We hire out cleaning machines to supermarkets, stations and schools, where many hands use them roughly.
We need a self-driving floor scrubber robot that washes and dries hard floors while the public is about.

1. Quantity: 2,000 a year. The maker assembles in house, with metalworking, machining, finishing and wiring shops, and has regular suppliers of castings, forgings, plastics, rubber, composites, electronics and drives.
2. Scrub at least 400 mm wide in one pass, with at least 200 N on the floor, and pick the water up again, on bends too.
3. Pass an 800 mm doorway, turn round in a 1,300 mm aisle, and stand no taller than 1,200 mm, so that people see over it.
4. Carry at least 25 L of clean water and hold 20 L of dirty water. Staff should attend to water no more than once an hour.
5. Run on 24 V and scrub an ordinary wet floor for three hours on a charge.
6. Charge at our docks: two 24 V, 30 A contacts, 74 mm between centres, 350 mm above the floor, standing 100 mm out from the dock.
7. Travel at 1 m/s or more. Climb a 12% ramp with full tanks, and hold there.
8. See people, shelves and stairs, and stop when it touches anything. An emergency stop must work without software. IEC 63327 applies.
9. People lean on it and pull it about by its handle: 400 N down, 300 N forward or 250 N sideways must neither bend it nor tip it over.
10. Weigh no more than 170 kg empty. One person must be able to push a dead machine aside. It travels by van, strapped down, and must stand braking at 1 g.
11. Customers change brushes, take off whatever dries the floor, and rinse the tanks without tools. Our workshop must be able to replace a cracked outer panel without taking out the tanks.
12. Everything lives with dirty water and detergent.

The designer's answer:

**Loads to design for**

With both tanks full, the robot weighs 149 + 30 + 23 = 202 kg, or 1,982 N. A 12% ramp takes 236 N, and rolling at 2% another 39 N: 275 N in all. If brushes or squeegee snag, the drives can pull 600 N.

**Decisions**

1. **Two small discs instead of one large one.** The front castor sweeps back to 200 mm ahead of the robot's middle. The drive wheels begin 55 mm behind it and stand 374 mm apart. Behind the castor, a single 400 mm disc, 420 mm over its skirt, would still be 374 mm wide at 105 mm behind the middle, and so run into the wheels. Two 228 mm discs side by side scrub 460 mm. They turn opposite ways, so their side thrusts cancel. A 4 mm gap between them relies on the bristles spreading.

2. **Three wheels.** Two driven wheels on a 424 mm track and one castor always touch the floor without suspension, and the robot turns on the spot. Two front castors would resist tipping better, but on uneven floors a rigid four-wheeler can unload a drive wheel. Its weaker sideways stability is to be made good by two 50 mm rollers under the front corners, 260 mm apart and 3 mm off the floor. If one touches on a rough floor, both drive wheels stay loaded. Each turns between two 6 mm cheeks; a sideways 250 N at the floor gives them 250 × 164 / 600 = 68 MPa.

3. **The outer wheel bearing inside the wheel.** Each 200 mm wheel has its own axle in two 6004 bearings, and its middle lies only 13 mm outside the outer one. At about 650 N the 20 mm axle sees 650 × 13 / 785 = 11 MPa. The gearbox's hollow shaft floats on a key, so it carries no wheel load. The motors stand upright beside the battery. They give 15 N m each: 300 N at the floor against 275 N, at up to 1.2 m/s.

4. **A brush deck that stays level.** On one 120 mm arm, 16 mm of brush wear would tilt the discs by nearly 8 degrees. Two parallel links keep them flat. The deck weighs about 16 kg (158 N), and two springs add 45 N each: 248 N on the floor, or 219 N with worn brushes. Lifted by 50 mm, deck and springs need about 340 N; the actuator is rated at 750 N. A slot at its pin lets the deck follow the floor.

5. **A squeegee that trails.** The middle of its rear blade runs 253 mm behind the axle, so a fixed one would scrape sideways in turns. Ours swings 30 degrees each way about an upright pin and rolls 1.5 degrees each way. Two curved blades lead the water to a suction port in the middle; a straight pair would leave it at the tips. Lifting takes about 49 N × 230 / 45 mm = 250 N from a 400 N actuator.

6. **Tanks apart from the skin.** A double-walled body would hold more water, but then every crack is a leak. Two HDPE tanks stand inside a separate body. Clean: 0.0676 m² × 445 mm = 30 L gross. Recovery: 24 L gross at its float shut-off, about 22.6 L after pipes, ribs and sieve. They stand above battery and motors, which raises the centre of mass.

7. **Water used again.** Without reuse, 22.6 L an hour allows only 0.38 L/min. A second pump therefore sends recovered water through three filters back into the clean tank.

8. **Hand loads go round the plastic.** HDPE creeps, so the aluminium handle clamps through sleeves onto a steel top frame, on two posts. Under 400 N the middle spoke alone sees 400 × 101 / 1,475 = 27 MPa, and the frame's 6 mm leg 400 × 140 / 648 = 86 MPa. Of 300 N forward, the stiffer rear post takes about 200 N, and the plate of its foot sees 200 × 422 / 32 × 11.5 / 192 = 158 MPa. Sideways, 250 N puts about 340 N on that post: 340 × 422 / 73 × 11.5 / 192 = 118 MPa. S235 yields at 235 MPa.

9. **Stopping without software.** The stop button's contacts and the safety edge's monitor lie in series with the coils of contactor and relay. Either cuts drives, pumps and valves, and the brakes fall in. A lidar looks out above the bumper; depth cameras watch the floor ahead and the sides. The dock contacts lie about 80 mm behind the bumper's edge, within the dock's reach.

10. **Lines onto moving parts.** Leads and feed tubes to deck and squeegee run in free loops from P-clips. The suction hose bows out behind, with length for the full swing and lift. Drivers, computer and control board sit well above the wet base, the board under a hood open only downward.

**Making, at 2,000 a year**

- Chassis, tank cradle, deck and arm: S235 sheet and tube, laser-cut, bent or sawn, mostly welded, powder coated. Changes need no new tools.
- Body and tanks: rotomoulded HDPE, which gives large hollow forms in one piece; openings are routed.
- Covers, lid and bumper: ABS, injection moulded with draft and even walls.
- Handle and squeegee beam: A356, gravity die cast; only seats, port and holes are machined.
- Axles, housings, hubs and pins: turned.
- Bought: drives, actuators, vacuum motor, pumps, valves, battery, drivers, computer, sensors, castors, rollers and brushes.

**Assembly and service**

1. Weld and coat the chassis; fit drives, castor and rollers.
2. Pin in the deck from below, then fit the squeegee arm.
3. Fit pumps, electrics and clipped loops.
4. Leak-test the tanks, set them on their shelves, bolt the posts on over them, and lower the cradle in.
5. Slide in the battery from behind.
6. Fit bumper, body, front panel, handle and covers, then squeegee, filters, hatches and lid.

The body lifts off over the tanks. The posts unbolt to free them.

**Check against the brief**

- Scrubbing width: 460 mm if the bristles close the 4 mm gap, to be tested; otherwise the discs must be staggered. Floor force: not shown. The 219 N at rest with worn brushes rests on an estimated deck mass; while scrubbing, 52 N of drag on the links, by then sloping 20 degrees, would take off the 19 N to spare. Stiffer deck springs must add to it; the drag is to be tested. Pickup on bends: to be tested.
- Doorway: met in width without the further edges asked for below; a swung squeegee tip reaches 377 mm from the middle, leaving 23 mm less the depth of its edge, so steering through it is to be tested. Turning: met, 1,112 mm. Height: met, about 1,070 mm.
- Water: met, about 30 L gross, over 27 L after filters and pipe, and 22.6 L. One hour between visits: to be tested.
- Three hours: 1,440 Wh / 470 W = 3.1 h on an ordinary wet floor, with no reserve; to be tested, and if short, the battery must grow. With brushes and vacuum at full rating, 730 W gives 2 h.
- 24 V and dock contacts: met, 74 mm apart and about 350 mm up.
- Speed: met, 1.2 m/s. Ramp: the torque suffices, 600 N at peak against 275 N; wet grip of about 0.25 and brake holding are to be tested.
- Seeing people and stairs: to be tested. Stop on touch: missed at the rear and higher up, as the edge runs only round the front and the forward sides, up to 85 mm above the floor. It also yields only millimetres, so the robot must slow before contact. Further edges on the same monitor must cover the squeegee, the handle's rim and the body's nose and flanks, at some cost to the doorway's 23 mm. Their profiles, seats and leads are still to be worked out. The slowed speed follows from their give and the wet braking distance, still to be measured.
- Stop without software: missed while the brake release is left latched, as that keeps the brakes off; otherwise met. A spring-return lever at the handle must replace the latching knob, so that letting go sets the brakes. Its seat on the handle, its pull on both brakes and its cables' way down past hinge and tank are still to be worked out. IEC 63327: to be tested.
- Handle strength: 158 MPa at most in the pieces worked out; side spokes under a load on the rim's ends, and leaning on the lid, still to be worked out; shelves and welds to be tested. Tipping: met downward (98 against 202 N m) and forward (286 against 390 N m); not shown sideways, as an estimated 262 N is too near 250 N. Empty and without the rollers, it would tip at about 190 N: the centre of mass lies 190 N × 953 mm / 1,462 N = 124 mm inside the line from castor to drive wheel, and 250 N needs 163 mm. The line from roller to drive wheel runs 181 mm away. Leaning onto the roller costs 10 mm of that, with the centre of mass taken as 400 mm up, and leaves 171 mm. Where the centre of mass really lies is to be tested; if too far out, the rollers must stand wider.
- Mass: met, 149 kg. Pushing it dead: the release lifts both brakes; gearbox drag is to be tested, with brushes and squeegee down, as their actuators lock without power. Van braking: strap points aren't drawn yet; to be worked out, then tested.
- No tools: met for brushes (snap), squeegee (two knobs) and rinsing (hand knobs, lift-out sieve). New blades need a hex key. The squeegee's further edge must unplug by hand.
- Panels: met; none needs the tanks out.
- Wet life: coated steel, stainless and plastics; to be tested. The bare aluminium hubs, blocks and housings need a finish that stands detergent.

The further edges, brake lever, stiffer deck springs, strap points and finish for the bare aluminium aren't in the model below yet. I won't release it until all are in, and they and the rollers are tested.

design.py (build123d, millimetres) builds the pieces and their assembly, and ends with product, the parts list, where each made piece names the folder of its shop programs. Its other words: bodies: what moves as one, the first standing still; joins: how the copies of a body hold; joints: a tree, each at 0 in the pose drawn; stops: copies that meet at the end of a range; loops: pins that close a linkage; rolls: how it runs on the floor; springs: their two ends; cables: drawn only; order: each copy with the way it comes from, and how far; show: about six seconds of the product at work; along: threaded on before the wire is fixed; carries: the load of its use; yearly: how many are made in a year; spec: the ratings, loads, sizes and flows of such a product; drives: what moves each axis. Part 1 of 5:

FILE: design.py
"""Autonomous scrubber-dryer with two disc brushes. The nose points to -x; the left side is -y."""
import functools
import math

from build123d import *


SIDES = (-1, 1)
UP, DOWN, FORE, AFT = (0, 0, 1), (0, 0, -1), (-1, 0, 0), (1, 0, 0)
STANDING, HANGING = (Align.CENTER, Align.CENTER, Align.MIN), (Align.CENTER, Align.CENTER, Align.MAX)
CLEARANCE = {3: 3.4, 4: 4.5, 5: 5.5, 6: 6.6, 8: 9}
PITCH = {3: 0.5, 4: 0.7, 5: 0.8, 6: 1, 8: 1.25, 12: 1.75}

# ---------------------------------------------------------------- sizes: body and covers
SKIN = [(200, 342, 340, 258), (590, 299, 335, 236), (980, 252, 280, 182)]  # z, nose, tail, half width
SKIN_FULLNESS = (2, 2.25)  # front and rear half; 2 is an ellipse
BODY_WALL, BODY_EDGE, COVER_WALL, BUMPER_WALL, SEAM = 6, 9, 3, 3.5, 1.5
ROOT_R, BOSS_ROOT_R = 1.5, 1  # inside corners of the moulded covers, and the roots of their bosses
FOOT_Z = 228  # the lidar looks out between the bumper and this edge
DECK_Z, DECK_SLOPE = 952, 8  # the body's top, at x = 0
TOP = Location((0, 0, DECK_Z), (0, -DECK_SLOPE, 0))
TOP_OPENING = [(-185, 36), (-98, 128), (125, 128), (222, 66)]  # over the tanks
PANEL = Location((-288, 0, 440), (0, 6, 0))  # the flat that carries the front panel
PANEL_TOP, PANEL_HALF, PANEL_CORNER = 208, (97, 85), 22
PANEL_WINDOW = [(66, 425), (48, 628)]  # half widths and tops of the opening that the computer comes out through
PANEL_BOSSES = [(s * y, z) for s in SIDES for y, z in ((80, -140), (80, -35), (66, 160))]
STUD_HOLE, STUD_NECK, STUD_THREAD = 10, 4, 8.5  # the panel pulls off its rubber sockets
BRACKET_AT, BRACKET_Z, BRACKET, BRACKET_HOLE = (82, -176), 236, (24, 32), 7  # they hold the body's foot
WEDGE = (128, 92, 56, 15)  # camera recess in the panel: middle, height, width, tilt of its floor
PANEL_EYE_D = 14
SONAR_AT, SONAR_X, SONAR_D = (50, 10), -20, 18
CONTACT_AT, CONTACT_X, CONTACT = (37, -91), -25, (54, 18)
CONTACT_SEAT, CONTACT_EAR = -11, 17
RANGE_SENSOR_AT, RANGE_SENSOR = (-277, 0, 776), (72, 20)
REAR_CAMERA_AT, EYE_D = (304, 0, 850), 38
BEAK_SEAT = (-244, 846)  # x and lower edge of the flat under the beak
HANDLE_SEAT = (272, 925)  # x and lower edge of the flat under the handle
DIAGONAL = [(-188, 222), (-52, 528), (172, 722)]  # x, z on the arc between body and side cover
REAR_TOP = [(178, 540), (215, 503), (400, 503)]  # the body's lower edge behind the side covers
COVER_SEAM = [(20, 190), (88, 322), (178, 470)]  # between side cover and rear cover
CHEEK_AT, CHEEK_TURN, CHEEK_TILT = (-205, -110, 850), 62, 15  # floor of the side camera's recess
CHEEK_WIDTH, CHEEK_TOP, CHEEK_LENGTH, CHEEK_DRAFT = 21, 16, 128, 28
CHEEK_LENSES, CHEEK_SCREWS, CHEEK_BACK = (-8, -28), (4, -42), -BODY_WALL - 0.1  # up the floor, and behind it
COVER_FLOOR = 218  # y of the floors of groove, grille and screw wells
GROOVE = ((-82, 410), (72, 626), 28)  # ends and width
GROOVE_STEP, GROOVE_DEPTH, STEP_WIDTH = 0.37, 7, 44  # this share of its length goes down to the floor, and the rest is shallow, behind a round step
RIB = ((-14, 284), (138, 500), 30, 5)  # ends, width, height
GRILLE = (-129, 271, 56, 38)  # x, z, length, height
SIDE_SCREWS = [GROOVE[0], (-3, 232), RIB[1]]
REAR_SCREWS, REAR_FLOOR = [(s * 144, z) for s in SIDES for z in (260, 440)], 274
WELL_D, SPACER = 15, 35
SIDE_SONAR = ((210, 202, 478), 32)  # place and angle behind the beam
HOSE_SLOT = (-14, 440, 60, 96)  # y, z, width, height
DRAIN_SLOT = (68, 447, 44, 56)  # the same for the drain hose
FILL_PORT = ((335.2, 70, 396), 16)  # place and angle, beside the suction hose
SWITCH_AT, SWITCH, SWITCH_HOLE = (146, 350), (90, 32, 26), 34  # y and z of the isolator
SWITCH_SHAFT, SWITCH_GRIP = 68, (30, 8, 26)  # its grip stands outside the cover
RELEASE_AT = (28, 483)  # y and z of the knob that lifts both brakes, so that the robot can be pushed
SKIRT = (-25, 391, 292, 2.9)  # middle, length behind it, half width, fullness
SKIRT_FLARE = 40
SKIRT_PROFILE = [(43, 40, 0), (40, 168, 22), (0, 206, 50), (0, 560, 0)]  # flare, z, corner radius
SKIRT_EDGE = [(37, 54), (185, 62), (262, 128), (302, 152), (316, 199), (400, 204)]  # it rises over the squeegee, and clears its hose over the whole swing
SEAM_LEAN = 3  # the seam between bumper and skirt leans, as the skirt's lower edge does, so that their moulds shut at this angle
BUMPER_FOOT = [(-392, 0), (-385, 76), (-360, 141), (-305, 201), (-226, 249), (-130, 287), (-70, 310), (-30, 317), (5, 306), (40, 289), (150, 200), (200, 0)]
BUMPER_TOP = [(-356, 0), (-348, 64), (-323, 121), (-274, 177), (-204, 223), (-120, 255), (-70, 266), (-30, 271), (5, 272), (40, 268), (130, 180), (170, 0)]
BUMPER_FLARE, BUMPER_LOW, BUMPER_END, BUMPER_Z = 40, 60, 35, 177.5
BUMPER_PROFILE = [(43, 50, 0), (36, 140, 25), (0, BUMPER_Z, 14), (-40, BUMPER_Z, 0)]
BUMPER_OPENING = [(-322, 46), (-266, 128), (-185, 182), (-95, 215), (80, 226)]
BUMPER_SCREWS = [(x, s * y) for s in SIDES for x, y in ((-275, 138), (-150, 213), (-10, 239))]
FLUTE, FLUTE_DEPTH = ((-116, 279), (-42, 294), 8), 1.5  # ends and width, on both shoulders
STRIP_HEIGHT, STRIP_PROUD, STRIP_END = 22, 7, -34  # the rubber contact strip
STRIP_LEAD = (-60, 311, 72)  # where its lead passes the bumper
LID_PLAN = (8, 268, 183, 2.25)  # middle, half length, half width, fullness
LID_LEAN, LID_RAKE = (1.1, 1.5), 0.65  # nose and tail lean in so many times more than the sides; the nose is raked back as well
LID_TOP, LID_GAP = 60, 1
LID_PROFILE = [(1, -6, 0), (-7, 10, 30), (-22, LID_TOP - 3, 9), (-36, LID_TOP - 3, 4), (-40, LID_TOP, 4), (-70, LID_TOP, 0)]
LID = TOP * Location((0, 0, LID_GAP))
LID_NOSE, SCOOP_R, SCOOP_DEPTH = Location((-224, 0, 31), (0, -45, 0)), 80, 7  # the dish round the nose camera
LID_EYE = LID_NOSE * Pos(0, 0, 2.5 - SCOOP_DEPTH)
SCREEN_X, SCREEN, SCREEN_FRAME = 21, (140, 178), (9, 0.8)  # width and depth of the sunk frame
SCREEN_GASKET = (8, 3)  # width and thickness
SCREEN_BOSSES = [(SCREEN_X + a * 88, b * 70) for a in SIDES for b in SIDES]
STOP_X, STOP_HOLE, STOP_COLLAR = 180, 22.3, (60, 1.5)  # IEC 60947-5-1 panel hole
LAMP_X, LAMP = -116, (36, 66)
BUTTONS, BUTTON_D = [(80, -113), (80, 113)], 16
HINGE_AT, HINGE_HALF, LID_SWING = (274, 0, 9), 36, 80
HINGE_NOTCH = (84, 78, 34)  # length, width and height of the opening for the hinge in the lid's tail
HINGE_WELLS, HINGE_LEAF = [(201, s * 40) for s in SIDES], 38
LID_BRACKET, LID_PLATE = [(101, 80), (119, 80), (176, 50), (220, 50)], 4  # it spreads the hinge's torque
HINGE_SCREWS = [(247, s * 29) for s in SIDES]  # beside the rear post's seam, so they are drilled and tapped after welding
BEAK_ROWS = [(-304, 36, 851, 866), (-294, 48, 835, 876), (-278, 66, 816, 893), (-256, 87, 802, 913), (-220, 112, 795, 922), (-170, 146, 790, 928)]  # x, half width, bottom, top
BEAK_BOSSES, BEAK_CAMERA_SCREWS = [(s * 42, 890) for s in SIDES], [(s * 16, 864) for s in SIDES]
BEAK_END = [(-251, 826), (-227, 889), (-207, 912)]  # x, z on the arc where its sides end, 2 thick
BEAK_LEAD = (0, 864)
BEAK_WINDOW = (838, 58, 18)  # z, width, height
HANDLE_AT, HANDLE_R, HANDLE_D, HANDLE_ARC = (226, 0, 953), 175, 26, 105
HANDLE_SCREW_Y, SPOKE_ANGLE = 36, 54
HANDLE_SLEEVE = (20, 8.4, 8)  # the handle is clamped to the frame through these

# ---------------------------------------------------------------- sizes: frame
BASE_Z, BASE, PLATE, WALL, SHELF, SHEET = 174, 10, 6, 5, 6, 3  # the base plate's top, and the thicknesses of steel
UNDERSIDE = BASE_Z - BASE
BASE_OUTLINE = [(-338, 64), (-286, 150), (-198, 210), (-100, 246), (66, 256), (66, 183), (270, 183), (312, 120)]
WALL_Y, WALL_X, WALL_STEP = 175, (-135, 226), 14  # inner face; front and rear end; where it steps up
OUTER_Y = WALL_Y + WALL
WALL_WINDOWS = {"Upper": (-40, 381, 88, 30), "Motor": (110, 232, 130, 50), "Lower": (-75, 226, 80, 44), "Rear": (198, 390, 30, 150)}
BULKHEAD_WINDOW, WINDOW_CORNER, LEAD_HOLE = (122, 330, 30, 130), 12, (112, 106, 14)  # the lead's hole lies outside the squeegee arm's sweep
FRONT_SHELF_Z, REAR_SHELF_Z, SHELF_LIP = 435, 525, 24
SHELF_SCREWS = [(-118, 411), (-22, 411), (55, 501), (180, 501)]
POST, POST_WALL, POST_VENT = 25, 2, (40, 4.5)
FOOT_LENGTH, FOOT_SCREW, FOOT_EDGE = 32, 11.5, 10  # the posts are bolted down, so that they lift off the tanks
FRONT_POST, REAR_POST = (-243, -207, 25), (294, 240, 50)  # x at the shelf and at the top frame, width
TOP_BEND = (HANDLE_SEAT[0] - HANDLE_SLEEVE[2] - 2 * SHELF - (BODY_WALL + 2 * SHELF) * math.sin(math.radians(DECK_SLOPE))) / math.cos(math.radians(DECK_SLOPE))
TOP_OUTLINE = [(-226, 36), (-110, 160), (128, 159), (222, 106), (TOP_BEND, 54)]
TOP_SCREWS = [(x, s * y) for s in SIDES for x, y in ((-171, 72), (-60, 144), (105, 144))]
BULKHEAD_X, COMPUTER_Z = -212, 312
BATTERY_X, BATTERY, TRAY_LIP = 135, (310, 170, 200), 36
BAR_X, BATTERY_ROD_Y, BAR_WIDTH = 244, 96, 26

# ---------------------------------------------------------------- sizes: traction
AXLE_X, WHEEL_R, WHEEL_WIDTH, WHEEL_INSET, RIM_D = 155, 100, 50, 7, 170
GEARBOX, GEARBOX_DEPTH, MOTOR_Y, MOTOR_D = 90, 58, 142, 60
PILOT_D, PILOT, FLANGE_D, FLANGE, BARREL_D, BARREL, DRIVE_CIRCLE = 50, 16, 96, 8, 58, 34, 76
AXLE_D, BEARING_D, BEARING_WIDTH, BEARING_RING = 20, 42, 12, 27  # bearing 6004
BEARING_Z, RECESS_Z = -10, -PILOT - 1.5  # the inner bearing's face; the gearbox's recess clears the pilot
SLEEVE_GEAR = (34, -46, -36)
SHAFT_RING, BORE_RING, RING_PLAY = (19, 1.2, 24), (44.5, 1.75, 36.5), 0.1  # DIN 471 20 and DIN 472 42: groove, thickness, free edge
SEAL, AXLE_FIT = (25, 35, 7), 0.01  # DIN 3760; k5
HOUSING_FIT = 0.01  # H7: the outer rings slide in between shoulder and circlip, and only the turning inner rings are pressed
AXLE = (-52, 25, 35, 55)  # from the cheek's outer face: inner end, collar from and to, outer end
SPACER_RING = (25, AXLE_D + 0.2, AXLE[1] - BEARING_Z - 2 * BEARING_WIDTH)
KEY, KEY_DEPTH, INNER_KEY, KEY_INSET, WHEEL_KEY = 6, 3.5, 32, 3, 16  # DIN 6885
WHEEL_WASHER, HUB_WASHER = (28, 8.4, 4), (22, 6.4, 3)
CASTOR_X, CASTOR_HEIGHT, CASTOR_R, CASTOR_TRAIL, CASTOR_HOLES = -285, 128, 50, 35, (60, 80)
ROLLER, ROLLER_Y, ROLLER_R, ROLLER_SLOT, ROLLER_BORE = (-254, 28), 130, 25, 23, 16  # x and z of their axles; 3 off the floor, they catch the robot when it is pushed sideways

# ---------------------------------------------------------------- sizes: brush deck
BRUSH_X, BRUSH_Y, BRUSH_R = -95, 116, 114
PAN_Z, PAN_R, PAN_WAIST = 68, 120, 40
DECK_TOP = PAN_Z + WALL
BRUSH_CIRCLE, BRUSH_SHAFT, MOTOR_WINDOW = 80, 16, 116
HUB_Z, HUB_FLANGE, HUB_SPIGOT, HUB_NECK = (30, 44, 52, 66), 90, 40, 36
HUB_LUGS, HUB_LUG_D, HUB_GROOVE, HUB_KEY = 64, 12, (38.6, 4, 8), (5, 2.3)
LINK_X, LINK_LENGTH, LINK_DROP, LINK_Z = -195, 120, 25, (145, 245)  # fixed pins; the deck's pins lie LINK_DROP lower
LINK_ANGLE = math.degrees(math.asin(LINK_DROP / LINK_LENGTH))
TOWER_X = LINK_X + LINK_LENGTH * math.cos(math.radians(LINK_ANGLE))
LINK_HALF, LINK_WEB = 12, (12, 40)
TOWER_Y, LINK_Y, LIFT_POST_Y = 24, 31.5, 38  # inner faces
PIN_D, BUSH_D, PIN_HOLE, END_PLAY, EYE_WIDTH = 10, 12, 10.2, 0.6, 20
LIFT_X, LIFT_Z, LIFT_STROKE = -122, (185, 400), 50
FLOAT, RISE = 16, 10  # after new brushes land the rod runs on in its slot, so that the deck can sink by FLOAT as they wear, and rise by RISE
FINGER, FINGER_WEB = (1.2, 12), 2  # thickness and width of the brush's six snap fingers: 50 N on, 40 N off
FRINGE, SLIT, SLIT_PITCH = (8, 50), 1.5, 20  # the skirt is slit into flaps, which carry no load and let a hand reach the brush
SPRING_X, SPRING_D, SPRING_WIRE, SPRING_FREE, SPRING_COILS = -10, 40, 2.5, 140, 7
SEAT_D, SEAT_HEIGHT, SEAT_FLOOR = 34, 14, 6
SPRING_LENGTH = UNDERSIDE - DECK_TOP
SKIRT_SCREWS = [(BRUSH_X + 111 * math.cos(math.radians(a)), s * (BRUSH_Y + 111 * math.sin(math.radians(a)))) for s in SIDES for a in (-30, 35, 90, 145, 210)]

# ---------------------------------------------------------------- sizes: squeegee
PIVOT_X, BLOCK_Z, SWING = 62, (81, 148.5), 30
BUFFER, BUSH_RIM = (22, 16, 32), 1.5  # rubber, steel core, length; the bushes' flange
PIVOT_D, PIVOT_ENDS = 19.95, (BLOCK_Z[0] - 2, BLOCK_Z[1] + BUSH_RIM)
BLOCK_HALF, BLOCK_GAP, BLOCK_REACH, BLOCK_BORE = 22, 32, 66, 23
ARM_Y = BLOCK_HALF + 1.5  # inner faces
ARM_PIN, RAM_PINS = (100, 92), ((100, 138), (268, 106))
RAM_STROKE, RAM_FLOAT, RAM_SLOT = 7.5, 2.5, -22  # after the blades land, the rod runs on to the middle of its slot, which falls aft at this angle
REAR_SEAT, FRONT_SEAT = (12, 396), (-30, 400)  # centre x and radius of the faces that carry the blades
BEAM_Z, BEAM_WALL = (24, 62), 5
BEAM_HALF = {FRONT_SEAT: 321, REAR_SEAT: 336}
BLADE, BLADE_HEIGHT, BLADE_HALF = 3, 60, (332, 347)  # front and rear blade
NOTCHES, NOTCH = 10, (5, 12)  # they let the water under the front blade
STRAP, STRAP_WIDTH, STRAP_Z, STRAP_SCREWS, STRAP_SHORT = 1.5, 24, 42, 7, 4
STRAP_EDGE = 0.25  # brushed off all round, as hands change the blades
PORT_X, PORT_D, PORT_BORE, PORT_TOP = 389, 32, 25, 92  # for a 32 mm hose
CARRIER, CARRIER_X, CARRIER_WIDE = 10, (322, 343, 402), 84  # thickness; its fingers, front edge and rear edge; half width
ROLL, ROLL_Z, ROLL_X = 1.5, BEAM_Z[1] + CARRIER / 2, (286, 336)  # the beam rocks on a fore-and-aft pin, and so follows the floor
ROLL_BOSS, ROLL_WING, ROLL_TOP, ROLL_COLLAR, ROLL_TAIL = 17, (50, 8), 104, (28, 5), 14
WING_Z = BEAM_Z[1] + CARRIER + ROLL_WING[0] * math.tan(math.radians(ROLL))  # the carrier's fingers stop under the wings
ROLL_SCREWS, ROLL_THREAD, PITCH_PLAY = [(295, 93), (327, 93)], 20, 1.2  # the front screws' slots set the blades' pitch by 2 degrees each way
KNOB_AT, SUPPORT_AT, SUPPORT_R = (384, 64), (311, 40), 25
SUPPORT_TOP, SUPPORT_STEM = 57, 37  # two nuts on each stem set the height
BLADE_PRESS = 3  # the blades bend over by so much before the wheels land; the pitch screws level the beam there (0.8 degrees), so that its tips press as its middle does

# ---------------------------------------------------------------- sizes: water and air
TANK_WALL, TANK_CORNER = 5, 12
CLEAN_TANK = (-35, (FRONT_SHELF_Z, 191, 45, 212), (900, 155, 45, 178), (2.4, 4))  # middle; z, nose, tail, half width; fullness
RECOVERY_TANK = (65, (REAR_SHELF_Z, 45, 212, 208), (935, 45, 163, 174), (4, 2.4))
TANK_RIBS, TANK_RIB = (625, 720, 815), (18, 22, 9)  # z; depth, width and corner of the grooves that brace the recovery tank's flat wall against the vacuum
MOUTHS = [(-74, 0, CLEAN_TANK[2][0]), (112, 0, RECOVERY_TANK[2][0])]
MOUTH, HATCH, HATCH_KNOB_Y, HATCH_THICK = (110, 160, 20), (142, 236, 70), 102, 10
GASKET, GASKET_SQUEEZED, GASKET_MARGIN = 5, 3.5, 6
CLEAN_FEET = [(x, s * y) for s in SIDES for x, y in ((-165, 90), (-22, 138))]
RECOVERY_FEET = [(x, s * y) for s in SIDES for x, y in ((52, 72), (234, 88))]
PORT_HOLE, DRAIN_HOLE, PIPE_HOLE, LEVEL_HOLE = 16, 25, 48, 25
WELD_RIM, SHELF_RIM = 8, 12  # a spin-weld fitting's flange, and its hole in the shelf, are so much wider than its hole in the tank
BOSS_HOLE, BOSS_FLANGE, BOSS_LENGTH, INSERT, TANK_WASHER = 14, 20, 19, (9, 16), (30, 6.4, 1.5)  # closed bosses, welded in, carry the tanks' threads
CLEAN_PORTS, PICKUP_AT = [(-62, s * 112) for s in SIDES], (82, -30)  # outlet and filling; recycling
PICKUP_RISE, PICKUP = 24, (40, 55, 125)  # the strainer's diameter, and its mesh from and to, clear of the sludge
LEVEL_SENSORS, LEVEL_LENGTH = [(-162, 0, MOUTHS[0][2]), (200, 0, MOUTHS[1][2])], 400
LEVEL_HEAD, LEVEL_NECK, LEVEL_STEM, LEVEL_FLOAT, STOP_RING = 31, 10, 8, (22, 8.6, 24), (14, 4)
LEVEL_TRAVEL = LEVEL_LENGTH - STOP_RING[1] - LEVEL_FLOAT[2] - LEVEL_NECK - 1
OVERFLOW_AT, OVERFLOW_D, OVERFLOW_Z, OVERFLOW_DOWN = (-22, -99), 20, (405, 885), (44, -112)  # it also lets the clean tank breathe
DRAIN_THREAD, DRAIN_PITCH, DRAIN_BORE = 26.44, 1.814, 19  # G 3/4
SWIVEL_NUT = [(32, -28), (36, -26), (36, -5)]  # diameter and z under the tank; it draws the drain's elbow or valve on without turning it
VALVE_DRIVE_Z = (-68, -30)  # the drain valve's drive lies below its nut
DRAIN_AT, HAND_DRAIN_AT, INLET_AT, AIR_AT = (78, -112), (172, -112), (188, -46), (182, 52)
DRAIN_HOSE, DRAIN_HOSE_Z, SIGHT_TUBE, SIGHT_TUBE_AT = 25, 430, 9, (130, 474)
DRAIN_TURN, DRAIN_SPIGOT = 48, 48  # the elbow points across the robot, under the suction hose
HOLDERS = {"Hose": (62, 850, DRAIN_HOSE), "Tube": (118, 880, SIGHT_TUBE)}  # y and z on the body's back, where both drains are plugged and parked
STOPPER_WALL, STOPPER_LENGTH, HOLDER_FOOT = 3.5, 44, 8
TUBE_VENT = 2  # the clear tube breathes through its cap, so that its water stands as high as the tank's
PIPE_D, PIPE_WALL, PIPE_Z, SOCKET = 40, 2, (495, 865), 15
ELBOW_RISE, ELBOW_REACH, SOCKET_D, CAGE_SEAL = 24, 62, 48, 5
HOSE_TURN, HOSE_REACH = 15, 224  # the lower elbow aims at the middle of the squeegee's swing; the suction hose bows out so far from it, which is its slack
CAGE_AT, CAGE_D, CAGE_Z, SEAT_BORE, REST_BORE, BALL_D = (152, 12), 46, (-58, 10), 30, 20, 38  # the cage hangs under its seat; the ball shuts it at 24 litres
MOUNTS = [(AIR_AT[0] + 78 * math.cos(math.radians(a)), AIR_AT[1] + 78 * math.sin(math.radians(a))) for a in (60, 180, 300)]
MOUNT_HEIGHT, INLET_SEAL = 15, 46
EXHAUST, EXHAUST_D, MUFFLER_AT, DUCT_AT = Rot(0, 0, -12) * Location(Plane((0, 45, -36), DOWN, FORE)), 36, 64, 120  # on the vacuum motor; along it
MANIFOLD, FILTER_PITCH, FILTER_D, FILTER_SPIGOT = (40, 146, 54), 52, 48, 20
FILTER_DEPTH, GALLERY_Z, PLUG_THREAD, LEAD_IN = 18, 29, 18, 1
NIPPLE_D, NIPPLE_LENGTH, FLOOR_SEAL = 12, 37, (2, 1.6)  # the seal, free and squeezed
MANIFOLD_Z = FRONT_SHELF_Z + TANK_WALL + FLOOR_SEAL[1]
FILTER_LENGTH, FILTER_RING = 403, 13  # the hatch, 5 above the elements, keeps their O-rings in the sockets
SIEVE, SIEVE_X, SIEVE_SHEET = (50, 157, 90), 99, 0.8

# ---------------------------------------------------------------- sizes: electrics
LIDAR_X = -288
BOARD_AT, BOARD, BOARD_CORNER, BOARD_HOLES, BOARD_STANDOFF = (-42, 310), (120, 90, 1.6), 3, (110, 80), 8
BOARD_PLUGS = {  # along the board, and its upper (-1) or lower (1) edge
    "Supply": (-41, -1), "Contactor": (-29, -1), "Dosing pump": (-18, -1), "Recycling pump": (-7, -1), "Water valve": (4, -1), "Drain valve": (15, -1), "Filling valve": (26, -1), "Stop": (42, -1),
    "Computer": (-36, 1), "Bumper": (-18, 1), "Left sonar": (-4, 1), "Right sonar": (11, 1), "Levels": (26, 1), "Drivers": (41, 1),
}
HOOD, HOOD_EDGES, HOOD_WALL, HOOD_DRAFT = (135, 31), (-93, 54), 2.5, 3  # length and depth; its roof and its open foot, down from the board's middle
HOOD_SCREWS, HOOD_LUG = [(s * 73, y) for s in SIDES for y in (-32, 42)], (12, 3)
SWITCH_TERMINALS = {"Charging +": 391, "Contactor +": 382, "Battery +": 373, "Cleaning -": 349, "Battery -": 341, "Traction -": 333, "Charging -": 325, "Converter": 316, "Control board": 308}  # z
EAR = 4
RAM_LEAD, BRUSH_LEAD, FEED_TUBE = 4, 6, 8  # diameters of the leads and tubes that cross onto squeegee and deck, each in a free loop from a clip
LOOP_R = {RAM_LEAD: 28, BRUSH_LEAD: 24, FEED_TUBE: 45}
CLIP_BAND, CLIP_WALL, CLIP_TAB, CLIP_REACH = 9, 2, 1, 13  # P-clips; the screw stands so far from the lead's side
BLOCK_CLIP, BLOCK_THREAD = (13, 112), (9, 12)  # on the swing block's right side: behind the pivot, and z; depths of thread and hole
PLATE_CLIP, RAM_LOOP_X = (60, 70), 18  # under the base plate; the loop turns ahead of the pivot
POST_CLIP_X, BULKHEAD_CLIP_Y, LOOP_Z = -170, 88, 315  # the brush motors' leads on the lift posts, the feed tubes on the bulkhead
# Cased units on the side walls: side, outside or inside, x, z, length, width, height
UNITS = {
    "Traction driver": (1, True, 110, 318, 110, 90, 30),
    "Cleaning driver": (1, True, 100, 428, 120, 90, 30),
    "Converter": (1, False, 30, 305, 70, 56, 25),
    "Charge module": (1, False, 50, 368, 56, 36, 30),
    "Contactor": (1, False, 130, 368, 46, 44, 50),
    "Dosing pump": (-1, True, -40, 322, 100, 44, 42),
    "Recycling pump": (-1, True, 110, 322, 100, 44, 42),
    "Water valve": (-1, True, -10, 272, 40, 30, 32),
    "Filling valve": (-1, False, 100, 400, 40, 30, 32),
    "Strainer": (-1, True, 120, 402, 50, 34, 32),
}
COMPUTER = (130, 124, 50)


# ---------------------------------------------------------------- features that many pieces share
def at(point, way=UP, x=None):
    """A place whose z points along way."""
    return Location(Plane(origin=point, x_dir=x, z_dir=way))


def polar(radius, degrees):
    return radius * math.cos(math.radians(degrees)), radius * math.sin(math.radians(degrees))


def corners(length, width):
    return [(a * length / 2, b * width / 2) for a in SIDES for b in SIDES]


def holes(places, d, depth):
    """Holes that run from each place against its z."""
    with Locations(*places):
        Cylinder(d / 2, depth, align=HANGING, mode=Mode.SUBTRACT)


def rod(d, low, high, mode=Mode.ADD, places=((0, 0, 0),)):
    with Locations(*places), Locations((0, 0, low)):
        Cylinder(d / 2, high - low, align=STANDING, mode=mode)


def block(xs, ys, zs, mode=Mode.ADD, corner=0):
    with BuildPart() as box:
        with BuildSketch(Plane.XY.offset(min(zs))), Locations((sum(xs) / 2, sum(ys) / 2)):
            length, width = abs(xs[1] - xs[0]), abs(ys[1] - ys[0])
            RectangleRounded(length, width, corner) if corner else Rectangle(length, width)
        extrude(amount=abs(zs[1] - zs[0]))
    add(box.part, mode=mode)


def outline(points, radii=0):
    """A polygon with rounded corners: one radius for all, or one for each corner."""
    with BuildSketch() as sketch:
        with BuildLine():
            Polyline(*points, close=True)
        make_face()
        for point, radius in zip(points, radii if isinstance(radii, list) else [radii] * len(points)):
            if radius:
                fillet(sketch.vertices().sort_by_distance((*point, 0))[0], radius)
    face = sketch.face()
    return face if face.normal_at().Z > 0 else -face


def symmetric(half, radii=0):
    """The same from its +y half."""
    return outline([*half, *((x, -y) for x, y in half[::-1])], radii + radii[::-1] if isinstance(radii, list) else radii)


def turned(points):
    """A section of (diameter, z), revolved about z."""
    with BuildPart() as part:
        with BuildSketch(Plane.XZ):
            add(outline([(d / 2, z) for d, z in points]))
        revolve(axis=Axis.Z)
    return part.part


def flange(start, end, out, up, thick, leg, angle=90):
    """A bend with an inside radius of one thickness, and its leg. The edge from start to end lies on the outside of the bend."""
    run, turn = Vector(end) - Vector(start), Vector(*polar(1, angle))
    ring = lambda radius, a: Vector(0, 2 * thick) + Vector(*polar(radius, a - 90))
    with BuildPart() as bend:
        with BuildSketch(Plane(start, out, Vector(out).cross(Vector(up)))) as section:
            with BuildLine():
                for radius in (thick, 2 * thick):
                    ThreePointArc(*(ring(radius, a) for a in (0, angle / 2, angle)))
                inner, outer = ring(thick, angle), ring(2 * thick, angle)
                Line(ring(thick, 0), ring(2 * thick, 0))
                Polyline(inner, inner + turn * leg, outer + turn * leg, outer) if leg else Line(inner, outer)
            make_face()
        extrude(amount=run.length, dir=run.normalized())
    return bend.part


# ---------------------------------------------------------------- sculpted bodies
def through(points, arcs=1):
    """A smooth closed outline, in one or several arcs."""
    points, count = [Vector(p) for p in points], len(points)
    if arcs == 1:
        return Wire([Edge.make_spline(points, periodic=True, parameters=list(range(count + 1)))])
    step, way = count // arcs, lambda k: (points[(k + 1) % count] - points[k - 1]) / 2
    return Wire([Edge.make_spline([points[(k + i) % count] for i in range(step + 1)], [way(k), way(k + step)], parameters=list(range(step + 1)), scale=False) for k in range(0, count, step)])


def oval(nose, tail, half, fullness, middle=0, count=28):
    points = []
    for k in range(count):
        c, s = math.cos(2 * math.pi * k / count), math.sin(2 * math.pi * k / count)
        n = fullness[c > 0]
        r = (abs(c) ** n + abs(s) ** n) ** (-1 / n)
        points.append(Vector(middle + (tail if c > 0 else nose) * r * c, half * r * s))
    return points


def inset(points, by, z):
    """An anticlockwise outline, moved inward and set at height z."""
    ways = [(points[(k + 1) % len(points)] - points[k - 1]).normalized() for k in range(len(points))]
    return [(p.X - by * w.Y, p.Y + by * w.X, z) for p, w in zip(points, ways)]


def skin_plan(z):
    weights = [math.prod((z - b[0]) / (a[0] - b[0]) for b in SKIN if b is not a) for a in SKIN]
    return oval(*(sum(w * row[i] for w, row in zip(weights, SKIN)) for i in (1, 2, 3)), SKIN_FULLNESS)


@functools.cache
def skin(depth=0):
    """The egg-shaped hull that body and covers are cut from, or a smaller one that far inside it."""
    return Solid.make_loft([through(inset(skin_plan(z), depth, z)) for z in range(150, 1031, 220)])


def stations(profile):
    """Points along each line and corner arc of a profile, each with its outward normal."""
    corners = [Vector(f, z) for f, z, _ in profile]
    ways = [(b - a).normalized() for a, b in zip(corners, corners[1:])]
    normals = [Vector(w.Y, -w.X) for w in ways]
    line = lambda a, b, normal: [(a + (b - a) * k / 4, normal) for k in range(5)]
    runs, start = [], corners[0]
    for k in range(1, len(corners) - 1):
        turn, radius = math.radians(ways[k - 1].get_angle(ways[k])), profile[k][2]
        a, b = (corners[k] + way * radius * math.tan(turn / 2) for way in (-ways[k - 1], ways[k]))
        middle = corners[k] + (ways[k] - ways[k - 1]).normalized() * radius * (1 / math.cos(turn / 2) - 1)
        runs.append(line(start, a, normals[k - 1]))
        runs.append([(a, normals[k - 1]), (middle, (normals[k - 1] + normals[k]).normalized()), (b, normals[k])])
        start = b
    return runs + [line(start, corners[-1], normals[-1])]


def flared(plan, profile, wall=0, arcs=1):
    """A profile of (flare, z, corner radius) carried round a plan; with a wall, the room inside it."""
    runs = [[through(inset(plan(p.X, p.Y), wall * n.X, p.Y - wall * n.Y), arcs) for p, n in run] for run in stations(profile)]
    if profile[-1][1] == profile[-2][1]:
        runs.pop()
    if profile[0][1] == profile[1][1]:
        runs.pop(0)
    sides = [face for run in runs for face in Shell.make_loft(run).faces()]
    hull = Solid(Shell([Face(runs[0][0]), *sides, Face(runs[-1][-1])]))
    return hull.fix()


def blend(a, b, share):
    return [p + (q - p) * share for p, q in zip(a, b)]


def both_sides(half):
    """An anticlockwise outline from its +y half, listed from nose to tail."""
    return [Vector(x, y) for x, y in half[::-1]] + [Vector(x, -y) for x, y in half[1:-1]]


@functools.cache
def rear_hull(wall=0):
    middle, tail, half, fullness = SKIRT
    skirt = oval(tail, tail, half, (fullness, fullness), middle)
    return flared(lambda flare, z: blend(skin_plan(z), skirt, flare / SKIRT_FLARE), SKIRT_PROFILE, wall)


def bumper_plan(flare, z):
    return blend(both_sides(BUMPER_TOP), both_sides(BUMPER_FOOT), flare / BUMPER_FLARE)


@functools.cache
def bumper_hull(wall=0):
    return flared(bumper_plan, BUMPER_PROFILE, wall)


@functools.cache
def tank_hull(tank, wall=0):
    middle, low, high, fullness = tank

    def plan(flare, z):
        sizes = [a + (b - a) * (z - low[0]) / (high[0] - low[0]) for a, b in zip(low[1:], high[1:])]
        return oval(*(size + flare for size in sizes), fullness, middle, 40)

    return flared(plan, [(-30, low[0], 0), (0, low[0], TANK_CORNER), (0, high[0], TANK_CORNER), (-30, high[0], 0)], wall, 4)


@functools.cache
def lid_hull(wall=0):
    middle, length, half, fullness = LID_PLAN
    return flared(lambda flare, z: oval(length + flare * LID_LEAN[0] - z * LID_RAKE, length + flare * LID_LEAN[1], half + flare, (fullness, fullness), middle), LID_PROFILE, wall)


@functools.cache
def beak_hull(wall=0):
    sections = []
    for k, (x, half, low, high) in enumerate(BEAK_ROWS):
        half, low, high, lean = half - 1.25 * wall, low + 1.3 * wall, high - 1.2 * wall, (high - low) / 9
        with BuildSketch(Plane.YZ.offset(x + wall * (k == 0))) as section:
            grow = 0.9 * wall * (k == 0)
            Polygon((lean - half - grow, low - 1.6 * grow), (half - lean + grow, low - 1.6 * grow), (half + grow, high + grow), (-half - grow, high + grow), align=None)
            fillet(section.vertices().group_by(Axis.Y)[-1], 2 + (high - low) / 30)
            fillet(section.vertices().group_by(Axis.Y)[0], (high - low) / 4)
        sections.append(section.sketch.face().outer_wire())
    return Solid.make_loft(sections)


def across(face, ys=(-400, 400)):
    """A prism along y on an outline of (x, z)."""
    return Solid.extrude(Plane.XZ.offset(-ys[0]) * face, (0, ys[1] - ys[0], 0))


def along(face, xs):
    """A prism along x on an outline of (y, z)."""
    return Solid.extrude(Plane.YZ.offset(xs[0]) * face, (xs[1] - xs[0], 0, 0))


def swept_outline(arc, points, radii):
    """An arc through three points, closed by straight lines through further points; radii are for the arc's end and those points."""
    with BuildSketch() as sketch:
        with BuildLine():
            ThreePointArc(*arc)
            Polyline(arc[-1], *points, arc[0])
        make_face()
        for point, radius in zip([arc[-1], *points], radii):
            if radius:
                fillet(sketch.vertices().sort_by_distance((*point, 0))[0], radius)
    return sketch.face()


def pocket(plane, length, width, corner, draft, way=None, reach=70):
    """A body with a floor on the plane, widening by the draft toward the mould's pull (way, if that is not the plane's normal)."""
    more = reach * math.tan(math.radians(draft))
    faces = []
    for far, grow in ((0, 0), (reach, more)):
        with BuildSketch() as section:
            if 2 * corner < width:
                RectangleRounded(length + 2 * grow, width + 2 * grow, corner + grow)
            elif length > width:
                SlotOverall(length + 2 * grow, width + 2 * grow)
            else:
                Circle(width / 2 + grow)
        faces.append(Plane(plane.origin + Vector(way or plane.z_dir) * far, plane.x_dir, plane.z_dir) * section.face())
    if way:
        return Solid.make_loft([face.outer_wire() for face in faces], True)
    return Solid.extrude_taper(-faces[1], plane.z_dir * -reach, draft) if draft > 0 else Solid.extrude_taper(faces[0], plane.z_dir * reach, -draft)


def trough(ends, width, floor, draft, reach=70):
    """A slot-shaped pocket on the left side, with its floor at y = -floor."""
    (x0, z0), (x1, z1) = ends
    plane = Plane(((x0 + x1) / 2, -floor, (z0 + z1) / 2), (x1 - x0, 0, z1 - z0), (0, -1, 0))
    return pocket(plane, math.dist(*ends) + width, width, width, draft, reach=reach)


# ---------------------------------------------------------------- body and covers
def cheek_floor(side=-1):
    """The floor of a side camera's recess; its x points up the floor."""
    (out, up), (x, y) = polar(1, CHEEK_TILT), polar(1, CHEEK_TURN)
    return Plane((CHEEK_AT[0], -side * CHEEK_AT[1], CHEEK_AT[2]), (x * up, -side * y * up, out), (-x * out, side * y * out, up))


def cheek_room(side, grow):
    floor, (run, rise) = cheek_floor(side), polar(1, CHEEK_DRAFT)
    with BuildPart() as room:
        for out in (-grow, 40):
            with BuildSketch(floor.offset(out)), Locations((CHEEK_TOP - CHEEK_LENGTH / 2, 0)):
                SlotOverall(CHEEK_LENGTH + 2 * grow, CHEEK_WIDTH + 2 * (grow + out * rise) / run)
        loft(ruled=True)
        fillet(room.faces().sort_by(Axis(floor.origin, floor.z_dir))[0].edges(), 5 + grow)
    return room.part


def creases(shape, degrees):
    """The edges at which the surface turns by more than that."""
    faces = [(face, face.edges()) for face in shape.faces()]
    normals = lambda edge: [face.normal_at(edge @ 0.5) for face, own in faces if any(edge.is_same(e) for e in own)]
    return [edge for edge in shape.edges() for pair in [normals(edge)] if len(pair) == 2 and pair[0].get_angle(pair[1]) > degrees]


def concave(shape, edge):
    a, b = (face.normal_at(edge @ 0.5) for face in shape.faces() if any(edge.is_same(e) for e in face.edges()))
    return shape.is_inside(edge @ 0.5 + (a - b).normalized() * 0.2)


def ease(hull, wall, radius=ROOT_R):
    """Rounds the creases of a cover's newest rib or recess: the inside of each corner with the radius, its outside with one wall more. The hull's long rims stay."""
    for hollow, size in ((True, radius + wall), (False, radius + COVER_WALL - wall)):
        edges = [e for e in creases(hull.part, 10) if e.length < 500 and concave(hull.part, e) == hollow]
        if edges:
            fillet(edges, size)


@functools.cache
def body_form(wall=0):
    """The closed rotomoulding, or the room inside it, whose corners the powder rounds."""
    recesses = [PANEL * across(outline([(wall, -300), (wall, PANEL_TOP + wall), (-120, PANEL_TOP + wall), (-120, -300)], [0, 8 + wall]))]
    for (x, z), way in ((BEAK_SEAT, -1), (HANDLE_SEAT, 1)):
        x, z = x - way * wall, z - wall
        recesses.append(across(outline([(x, z), (x, 1100), (x + way * 100, 1100), (x + way * 100, z)], [4 + wall])))
    with BuildPart() as form:
        add(skin(wall))
        split(bisect_by=Plane(TOP).offset(-wall), keep=Keep.BOTTOM)
        split(bisect_by=Plane.XY.offset(FOOT_Z - 40 + wall), keep=Keep.TOP)
        fillet(form.faces().sort_by(Axis.Z)[0].edges(), BODY_EDGE - wall)
        add([*recesses, *(cheek_room(side, wall) for side in SIDES)], mode=Mode.SUBTRACT)
        fillet(form.faces().filter_by(GeomType.PLANE).filter_by(Plane(TOP))[0].edges(), BODY_EDGE - wall)
        if wall:
            fillet([e for e in creases(form.part, 45) if e.center().Z > FOOT_Z], BODY_EDGE - wall)
    return form.part


def body_scrap():
    """The side view of all that is routed off the bottom of the body."""
    return swept_outline(DIAGONAL, [*REAR_TOP, (400, 100), (-400, 100), (-400, FOOT_Z), (-235, FOOT_Z)], [7, 20, 30])


def panel_window():
    (wide, step), (narrow, top) = PANEL_WINDOW
    half = [(wide, FOOT_Z - 20), (wide, step), (narrow, step + 18), (narrow, top)]
    return outline([*half, *((-y, z) for y, z in half[::-1])], 12)


def range_slot():
    return outline([(y, RANGE_SENSOR_AT[2] + z) for y, z in (corners(*RANGE_SENSOR)[k] for k in (0, 2, 3, 1))], 6)


def body_holes():
    """Drilled holes: place and diameter."""
    drilled = [(TOP * Pos(*p), CLEARANCE[5]) for p in TOP_SCREWS + HINGE_SCREWS]
    drilled += [(PANEL * at((0, *p), FORE), STUD_HOLE) for p in PANEL_BOSSES]
    drilled += [(PANEL * at((0, s * BRACKET_AT[0], BRACKET_AT[1]), FORE), BRACKET_HOLE) for s in SIDES]
    drilled += [(at((BEAK_SEAT[0], *p), FORE), CLEARANCE[4]) for p in BEAK_BOSSES + BEAK_CAMERA_SCREWS]
    drilled += [(at((BEAK_SEAT[0], *BEAK_LEAD), FORE), 10)]
    drilled += [(at((HANDLE_SEAT[0], s * HANDLE_SCREW_Y, HANDLE_AT[2]), AFT), HANDLE_SLEEVE[0] + 1) for s in SIDES]
    drilled += [(on_tail(y, z), 3.2) for y, z, _ in HOLDERS.values()]
    for side in SIDES:
        drilled += [(Location(cheek_floor(side)) * Pos(x, 0), d) for xs, d in ((CHEEK_LENSES, 13), (CHEEK_SCREWS, CLEARANCE[3])) for x in xs]
    return drilled


def make_body():
    with BuildPart() as body:
        add(body_form())
        add(body_form(BODY_WALL), mode=Mode.SUBTRACT)
        add(across(body_scrap()), mode=Mode.SUBTRACT)
        add(Solid.extrude(Pos(0, 0, 912) * symmetric(TOP_OPENING, 25), (0, 0, 100)), mode=Mode.SUBTRACT)
        add(along(panel_window(), (-350, -230)), mode=Mode.SUBTRACT)
        add(along(range_slot(), (-300, -250)), mode=Mode.SUBTRACT)
        holes([at(REAR_CAMERA_AT, AFT) * Pos(0, 0, 20)], EYE_D, 50)
        add([place * Solid.make_cylinder(d / 2, BODY_WALL + 2, Plane.XY.offset(-BODY_WALL - 1)) for place, d in body_holes()], mode=Mode.SUBTRACT)
    return body.part


def side_cover_outline():
    arc = [(x + dx * SEAM, z - dz * SEAM) for (x, z), (dx, dz) in zip(DIAGONAL, ((1, 0), (1, 1), (-1, 2)))]
    return across(swept_outline(arc, [*((x - SEAM, z) for x, z in COVER_SEAM[::-1]), (-60, 205)], [6, 20, 400]), (-400, -120))


def grille_slots():
    x, z, length, height = GRILLE
    return [pocket(Plane((x + k * length / 3.4, 8 - COVER_FLOOR, z), UP, (0, -1, 0)), height - 12, 6, 6, 1, reach=20) for k in (-1, 0, 1)]


@functools.cache
def side_hull(wall=0):
    """The left side cover's outer form with its rib, groove, grille and screw wells, or the room behind it."""
    *ends, width = GROOVE
    *rib_ends, rib_width, rib_height = RIB
    x, z, length, height = GRILLE
    step = Vector(*ends[0]) + (Vector(*ends[1]) - Vector(*ends[0])) * GROOVE_STEP
    floor = lambda p: Plane((p[0], wall - COVER_FLOOR, p[1]), AFT, (0, -1, 0))
    with BuildPart() as bed:  # the groove's two floors, and the step between them
        add(skin(wall + GROOVE_DEPTH))
        add(trough((ends[0], (step.X, step.Y)), STEP_WIDTH + 1.6 * wall, COVER_FLOOR - wall, 14), mode=Mode.SUBTRACT)
        ease(bed, wall, ROOT_R + 1)
    with BuildPart() as hull:
        add(skin(wall))
        add(trough(ends, width - 3 + 1.6 * wall, COVER_FLOOR - 4 - wall, 14) - bed.part, mode=Mode.SUBTRACT)
        add(trough(rib_ends, rib_width + 34 - 2.1 * wall, 205, -21, 62) & skin(wall - rib_height))
        add(pocket(floor((x, z)), length + 1.8 * wall, height + 1.8 * wall, 5 + wall, 8), mode=Mode.SUBTRACT)
        add([pocket(floor(p), 0, WELL_D + 1.8 * wall, WELL_D, 3) for p in SIDE_SCREWS[1:]], mode=Mode.SUBTRACT)
        ease(hull, wall)
    return hull.part


def side_screw(point, side=-1):
    return at((point[0], side * COVER_FLOOR, point[1]), (0, side, 0))


def side_moulding():
    with BuildPart() as cover:
        add(side_hull())
        add(side_hull(COVER_WALL), mode=Mode.SUBTRACT)
        add(side_cover_outline(), mode=Mode.INTERSECT)
        add(grille_slots(), mode=Mode.SUBTRACT)
        holes([side_screw(p) for p in SIDE_SCREWS[1:]], CLEARANCE[5], COVER_WALL)
    return cover.part


@functools.cache
def make_left_cover():
    with BuildPart() as cover:
        add(side_moulding())
        holes([side_screw(SIDE_SCREWS[0])], CLEARANCE[5], COVER_WALL)
    return cover.part


def make_right_cover():
    with BuildPart() as cover:
        add(make_left_cover())
        mirror(about=Plane.XZ, mode=Mode.REPLACE)
    return cover.part


def rear_cover_edge():
    """The rear cover's front edge, from the bottom up."""
    (x, z), top = SKIRT_EDGE[0], BASE_Z + 5
    return [(x, z), (x - (top - z) * math.tan(math.radians(SEAM_LEAN)), top), *COVER_SEAM, (REAR_TOP[0][0] + SEAM, REAR_TOP[0][1] - 12)]


def rear_cover_outline():
    return across(outline([*rear_cover_edge(), *((x, z - SEAM) for x, z in REAR_TOP[1:]), *SKIRT_EDGE[:0:-1]], [0] * 6 + [32, 0, 0, 12, 12, 60, 60]))


@functools.cache
def rear_form(wall=0):
    with BuildPart() as form:
        add(rear_hull(wall))
        add([pocket(Plane((REAR_FLOOR - wall, y, z), UP, AFT), 0, WELL_D + 1.8 * wall, WELL_D, 3) for y, z in REAR_SCREWS], mode=Mode.SUBTRACT)
        ease(form, wall)
    return form.part


def hose_slots():
    return [pocket(Plane((x, y, z), UP, AFT), height, width, width, 2) for x, (y, z, width, height) in ((310, HOSE_SLOT), (290, DRAIN_SLOT))]


def side_sonar(side):
    (x, y, z), angle = SIDE_SONAR
    return at((x, side * y, z), (polar(1, angle)[1], side * polar(1, angle)[0], 0))


def filling_port():
    point, angle = FILL_PORT
    return at(point, (*polar(1, angle), 0))


def on_tail(y, z):
    """A place on the hull's back, facing out."""
    point, normal = max(skin().find_intersection_points(Axis((0, y, z), AFT)), key=lambda hit: hit[0].X)
    return at(point, normal, normal.cross(Vector(UP)).cross(normal))


def rear_cavity():
    """The rear cover before it is hollowed out."""
    with BuildPart() as cover:
        add(rear_form())
        add(rear_cover_outline(), mode=Mode.INTERSECT)
        add([*hose_slots(), pocket(Plane((255, *SWITCH_AT), UP, AFT), 0, SWITCH_HOLE - 2, SWITCH_HOLE, 2)], mode=Mode.SUBTRACT)
        holes([at((REAR_FLOOR + 1, *p), AFT) for p in REAR_SCREWS], CLEARANCE[5], 6)
    return cover.part


def make_rear_cover():
    with BuildPart() as cover:
        add(rear_cavity())
        add(rear_form(COVER_WALL), mode=Mode.SUBTRACT)
        holes([side_sonar(side) * Pos(0, 0, 10) for side in SIDES], SONAR_D, 22)
        holes([place * Pos(0, 0, 5) for place in (filling_port(), on_tail(*RELEASE_AT))], PORT_HOLE, 20)
        holes([on_tail(*SIGHT_TUBE_AT) * Pos(0, 0, 5)], SIGHT_TUBE + 3, 20)
    return cover.part


def bumper_opening():
    return Solid.extrude(Pos(0, 0, BASE_Z - 8) * symmetric(BUMPER_OPENING, [60, 150, 150, 150, 0]), (0, 0, 30))


def bumper_form(wall=0):
    """The hull with a flute on each shoulder, or the room inside it."""
    (x0, y0), (x1, y1), width = FLUTE
    width += 0.5 * wall
    with BuildPart() as form:
        add(bumper_hull(wall))
        for side in SIDES:
            floor = Plane(((x0 + x1) / 2, side * (y0 + y1 - wall) / 2, BUMPER_PROFILE[1][1] - wall), (x1 - x0, side * (y1 - y0), 0), UP)
            add(pocket(floor, math.dist(*FLUTE[:2]) + width, width, width, 10, reach=45) - bumper_hull(wall + FLUTE_DEPTH), mode=Mode.SUBTRACT)
    return form.part


def bumper_end():
    return Plane(Location((BUMPER_END, 0, BUMPER_LOW), (0, 90 - SEAM_LEAN, 0)))

def bumper_moulding():
    with BuildPart() as bumper:
        add(bumper_form())
        add(bumper_form(BUMPER_WALL), mode=Mode.SUBTRACT)
        split(bisect_by=Plane.XY.offset(BUMPER_LOW), keep=Keep.TOP)
        split(bisect_by=bumper_end(), keep=Keep.BOTTOM)
        add(bumper_opening(), mode=Mode.SUBTRACT)
        holes([(x, y, BUMPER_Z + 1) for x, y in BUMPER_SCREWS], CLEARANCE[6], 8)
    return bumper.part


def make_bumper():
    with BuildPart() as bumper:
        add(bumper_moulding())
        holes([at(STRIP_LEAD, (0, 1, 0)) * Pos(0, 0, 8)], 6, 20)
    return bumper.part


def make_contact_strip():
    foot, top = BUMPER_PROFILE[0][0], BUMPER_LOW + STRIP_HEIGHT
    profile = [(foot - 25, BUMPER_LOW + 0.5, 0), (foot + STRIP_PROUD, BUMPER_LOW + 0.5, 5), (foot + STRIP_PROUD, top - 4, 7), (foot - 12, top + 3, 0)]
    with BuildPart() as strip:
        add(flared(bumper_plan, profile))
        add(bumper_hull(), mode=Mode.SUBTRACT)
        split(bisect_by=Plane.YZ.offset(STRIP_END), keep=Keep.BOTTOM)
    return strip.part


def lid_bosses():
    under = LID_TOP - COVER_WALL
    with BuildPart() as bosses:
        with Locations(*((x, y, under - 12) for x, y in SCREEN_BOSSES)):
            Cone(4.2, 4.4, 12.5, align=STANDING)
            Cone(1.7, 1.55, 12, align=STANDING, mode=Mode.SUBTRACT)
        with Locations(*((x, y, HINGE_LEAF + LID_PLATE) for x, y in HINGE_WELLS)):
            Cone(7.6, 8, under - HINGE_LEAF - LID_PLATE + 0.5, align=STANDING)
    return bosses.part


def hinge_wells():
    """The lid is screwed to its hinge from above."""
    with BuildPart() as wells:
        with Locations(*((x, y, HINGE_LEAF + LID_PLATE + COVER_WALL) for x, y in HINGE_WELLS)):
            Cone(5.2, 5.6, LID_TOP - HINGE_LEAF, align=STANDING)
            Cylinder(CLEARANCE[5] / 2, COVER_WALL, align=HANGING)
    return wells.part


def lid_windows():
    with BuildPart() as windows:
        with BuildSketch(Plane.XY.offset(LID_TOP - COVER_WALL - 0.5)):
            with Locations((SCREEN_X, 0)):
                RectangleRounded(*SCREEN, 3)
            with Locations((LAMP_X, 0)):
                RectangleRounded(*LAMP, 12)
            with Locations((STOP_X, 0)):
                Circle(STOP_HOLE / 2)
        extrude(amount=COVER_WALL + 1)
    return windows.part


def hinge_notch():
    length, width, height = HINGE_NOTCH
    return pocket(Plane((HINGE_AT[0], 0, -2)), length, width, 4, -3, reach=height + 2)


@functools.cache
def lid_form(wall=0):
    with BuildPart() as form:
        add(lid_hull(wall))
        with Locations(LID_NOSE * Pos(0, 0, SCOOP_R - SCOOP_DEPTH)):
            Sphere(SCOOP_R + wall, rotation=(0, 90, 0), mode=Mode.SUBTRACT)
    return form.part


def screen_frame():
    width, depth = SCREEN_FRAME
    return pocket(Plane((SCREEN_X, 0, LID_TOP - depth)), SCREEN[0] + 2 * width, SCREEN[1] + 2 * width, 6, 45, reach=2 * depth)


def lid_moulding():
    with BuildPart() as lid:
        add(lid_form())
        add(lid_form(COVER_WALL), mode=Mode.SUBTRACT)
        split(bisect_by=Plane.XY, keep=Keep.TOP)
        add(lid_bosses())
        add([*lid_windows().solids(), *hinge_wells().solids(), hinge_notch(), screen_frame()], mode=Mode.SUBTRACT)
    return lid.part


def make_lid_bracket():
    """In the lid's coordinates, from the hinge's leaf to the screen's rear bosses."""
    with BuildPart() as bracket:
        with BuildSketch(Plane.XY.offset(HINGE_LEAF)):
            add(symmetric(LID_BRACKET, 6))
            for points, d in (([(STOP_X, 0)], STOP_HOLE + 8), (HINGE_WELLS, CLEARANCE[5] + 0.5), (SCREEN_BOSSES[2:], CLEARANCE[4] + 0.5)):
                with Locations(*points):
                    Circle(d / 2, mode=Mode.SUBTRACT)
        extrude(amount=LID_PLATE)
    return bracket.part


def make_lid():
    with BuildPart() as lid:
        add(lid_moulding())
        holes([LID_EYE * Pos(0, 0, 15)], EYE_D, 30)
        holes([(*p, LID_TOP + 1) for p in BUTTONS], BUTTON_D, 6)
    return lid.part


@functools.cache
def beak_seat(gap=0.5):
    """What the beak lies against: the body's nose with its flat."""
    with BuildPart() as seat:
        add(skin(-gap))
        add(Solid.make_box(60, 300, 100, Plane((BEAK_SEAT[0] - gap - 60, -150, BEAK_SEAT[1] + 30))), mode=Mode.SUBTRACT)
    return seat.part


def screw_bosses(cover, places, hull):
    """Bosses for tapping screws, from the places out to the wall, and their core holes."""
    bosses = [p * Solid.make_cone(4, 4.5, 50) & hull(COVER_WALL / 2) for p in places]
    bores = [p * Solid.make_cone(1.7, 1.3, 50) & hull(COVER_WALL - 0.8) for p in places]
    add(bosses)
    fillet([e for e in cover.edges(Select.NEW) if concave(cover.part, e)], BOSS_ROOT_R)
    add(bores, mode=Mode.SUBTRACT)


def beak_end():
    return across(swept_outline(BEAK_END, [(BEAK_END[2][0], 940), (0, 940), (0, BEAK_END[0][1])], []))


def beak_window():
    z, width, height = BEAK_WINDOW
    return pocket(Plane((-276, 0, z), (0, 1, 0), FORE), width, height, 5, 2, reach=40)


def make_beak():
    with BuildPart() as room:
        add(beak_hull(COVER_WALL))
        fillet(room.faces().sort_by(Axis.X)[0].edges(), ROOT_R)
    with BuildPart() as beak:
        add(beak_hull())
        add(room.part, mode=Mode.SUBTRACT)
        add([beak_seat(), beak_window(), beak_end()], mode=Mode.SUBTRACT)
        split(bisect_by=Plane(TOP).offset(LID_GAP / 2), keep=Keep.BOTTOM)
        screw_bosses(beak, [at((BEAK_SEAT[0], *p), FORE) for p in BEAK_BOSSES], beak_hull)
    return beak.part


def wedge_floor(deeper=0):
    """In the panel's coordinates; its x points up the floor."""
    middle, _, _, tilt = WEDGE
    out, up = polar(1, tilt)
    return Plane((-14.5, 0, middle), (up, 0, out), (-out, 0, up)).offset(-deeper)


@functools.cache
def panel_hull(wall=0):
    _, height, width, _ = WEDGE
    with BuildPart() as wedge:
        add(pocket(wedge_floor(wall), height + 1.7 * wall, width + 1.7 * wall, 9 + wall, 12, FORE, 40))
        fillet(wedge.faces().filter_by(wedge_floor()).sort_by(Axis.X)[-1].edges(), ROOT_R + wall)
    with BuildPart() as hull:
        add(skin(wall).transform_shape(Matrix(PANEL.inverse().wrapped.Transformation())))
        add(wedge.part, mode=Mode.SUBTRACT)
        ease(hull, wall)
    return hull.part


def panel_outline():
    low, (wide, narrow), top = FOOT_Z - PANEL.position.Z - 2, PANEL_HALF, PANEL_TOP - 2
    with BuildSketch() as face:
        add(outline([(-wide, low), (wide, low), (narrow, top), (-narrow, top)], [2, 2, PANEL_CORNER, PANEL_CORNER]))
        for side in SIDES:
            with Locations((side * CONTACT_AT[0], CONTACT_AT[1])):
                RectangleRounded(*CONTACT, 5, mode=Mode.SUBTRACT)
    return along(face.face(), (-70, 30))


def contact_bosses():
    return [(CONTACT_SEAT, s * CONTACT_AT[0], CONTACT_AT[1] + t * CONTACT_EAR) for s in SIDES for t in SIDES]
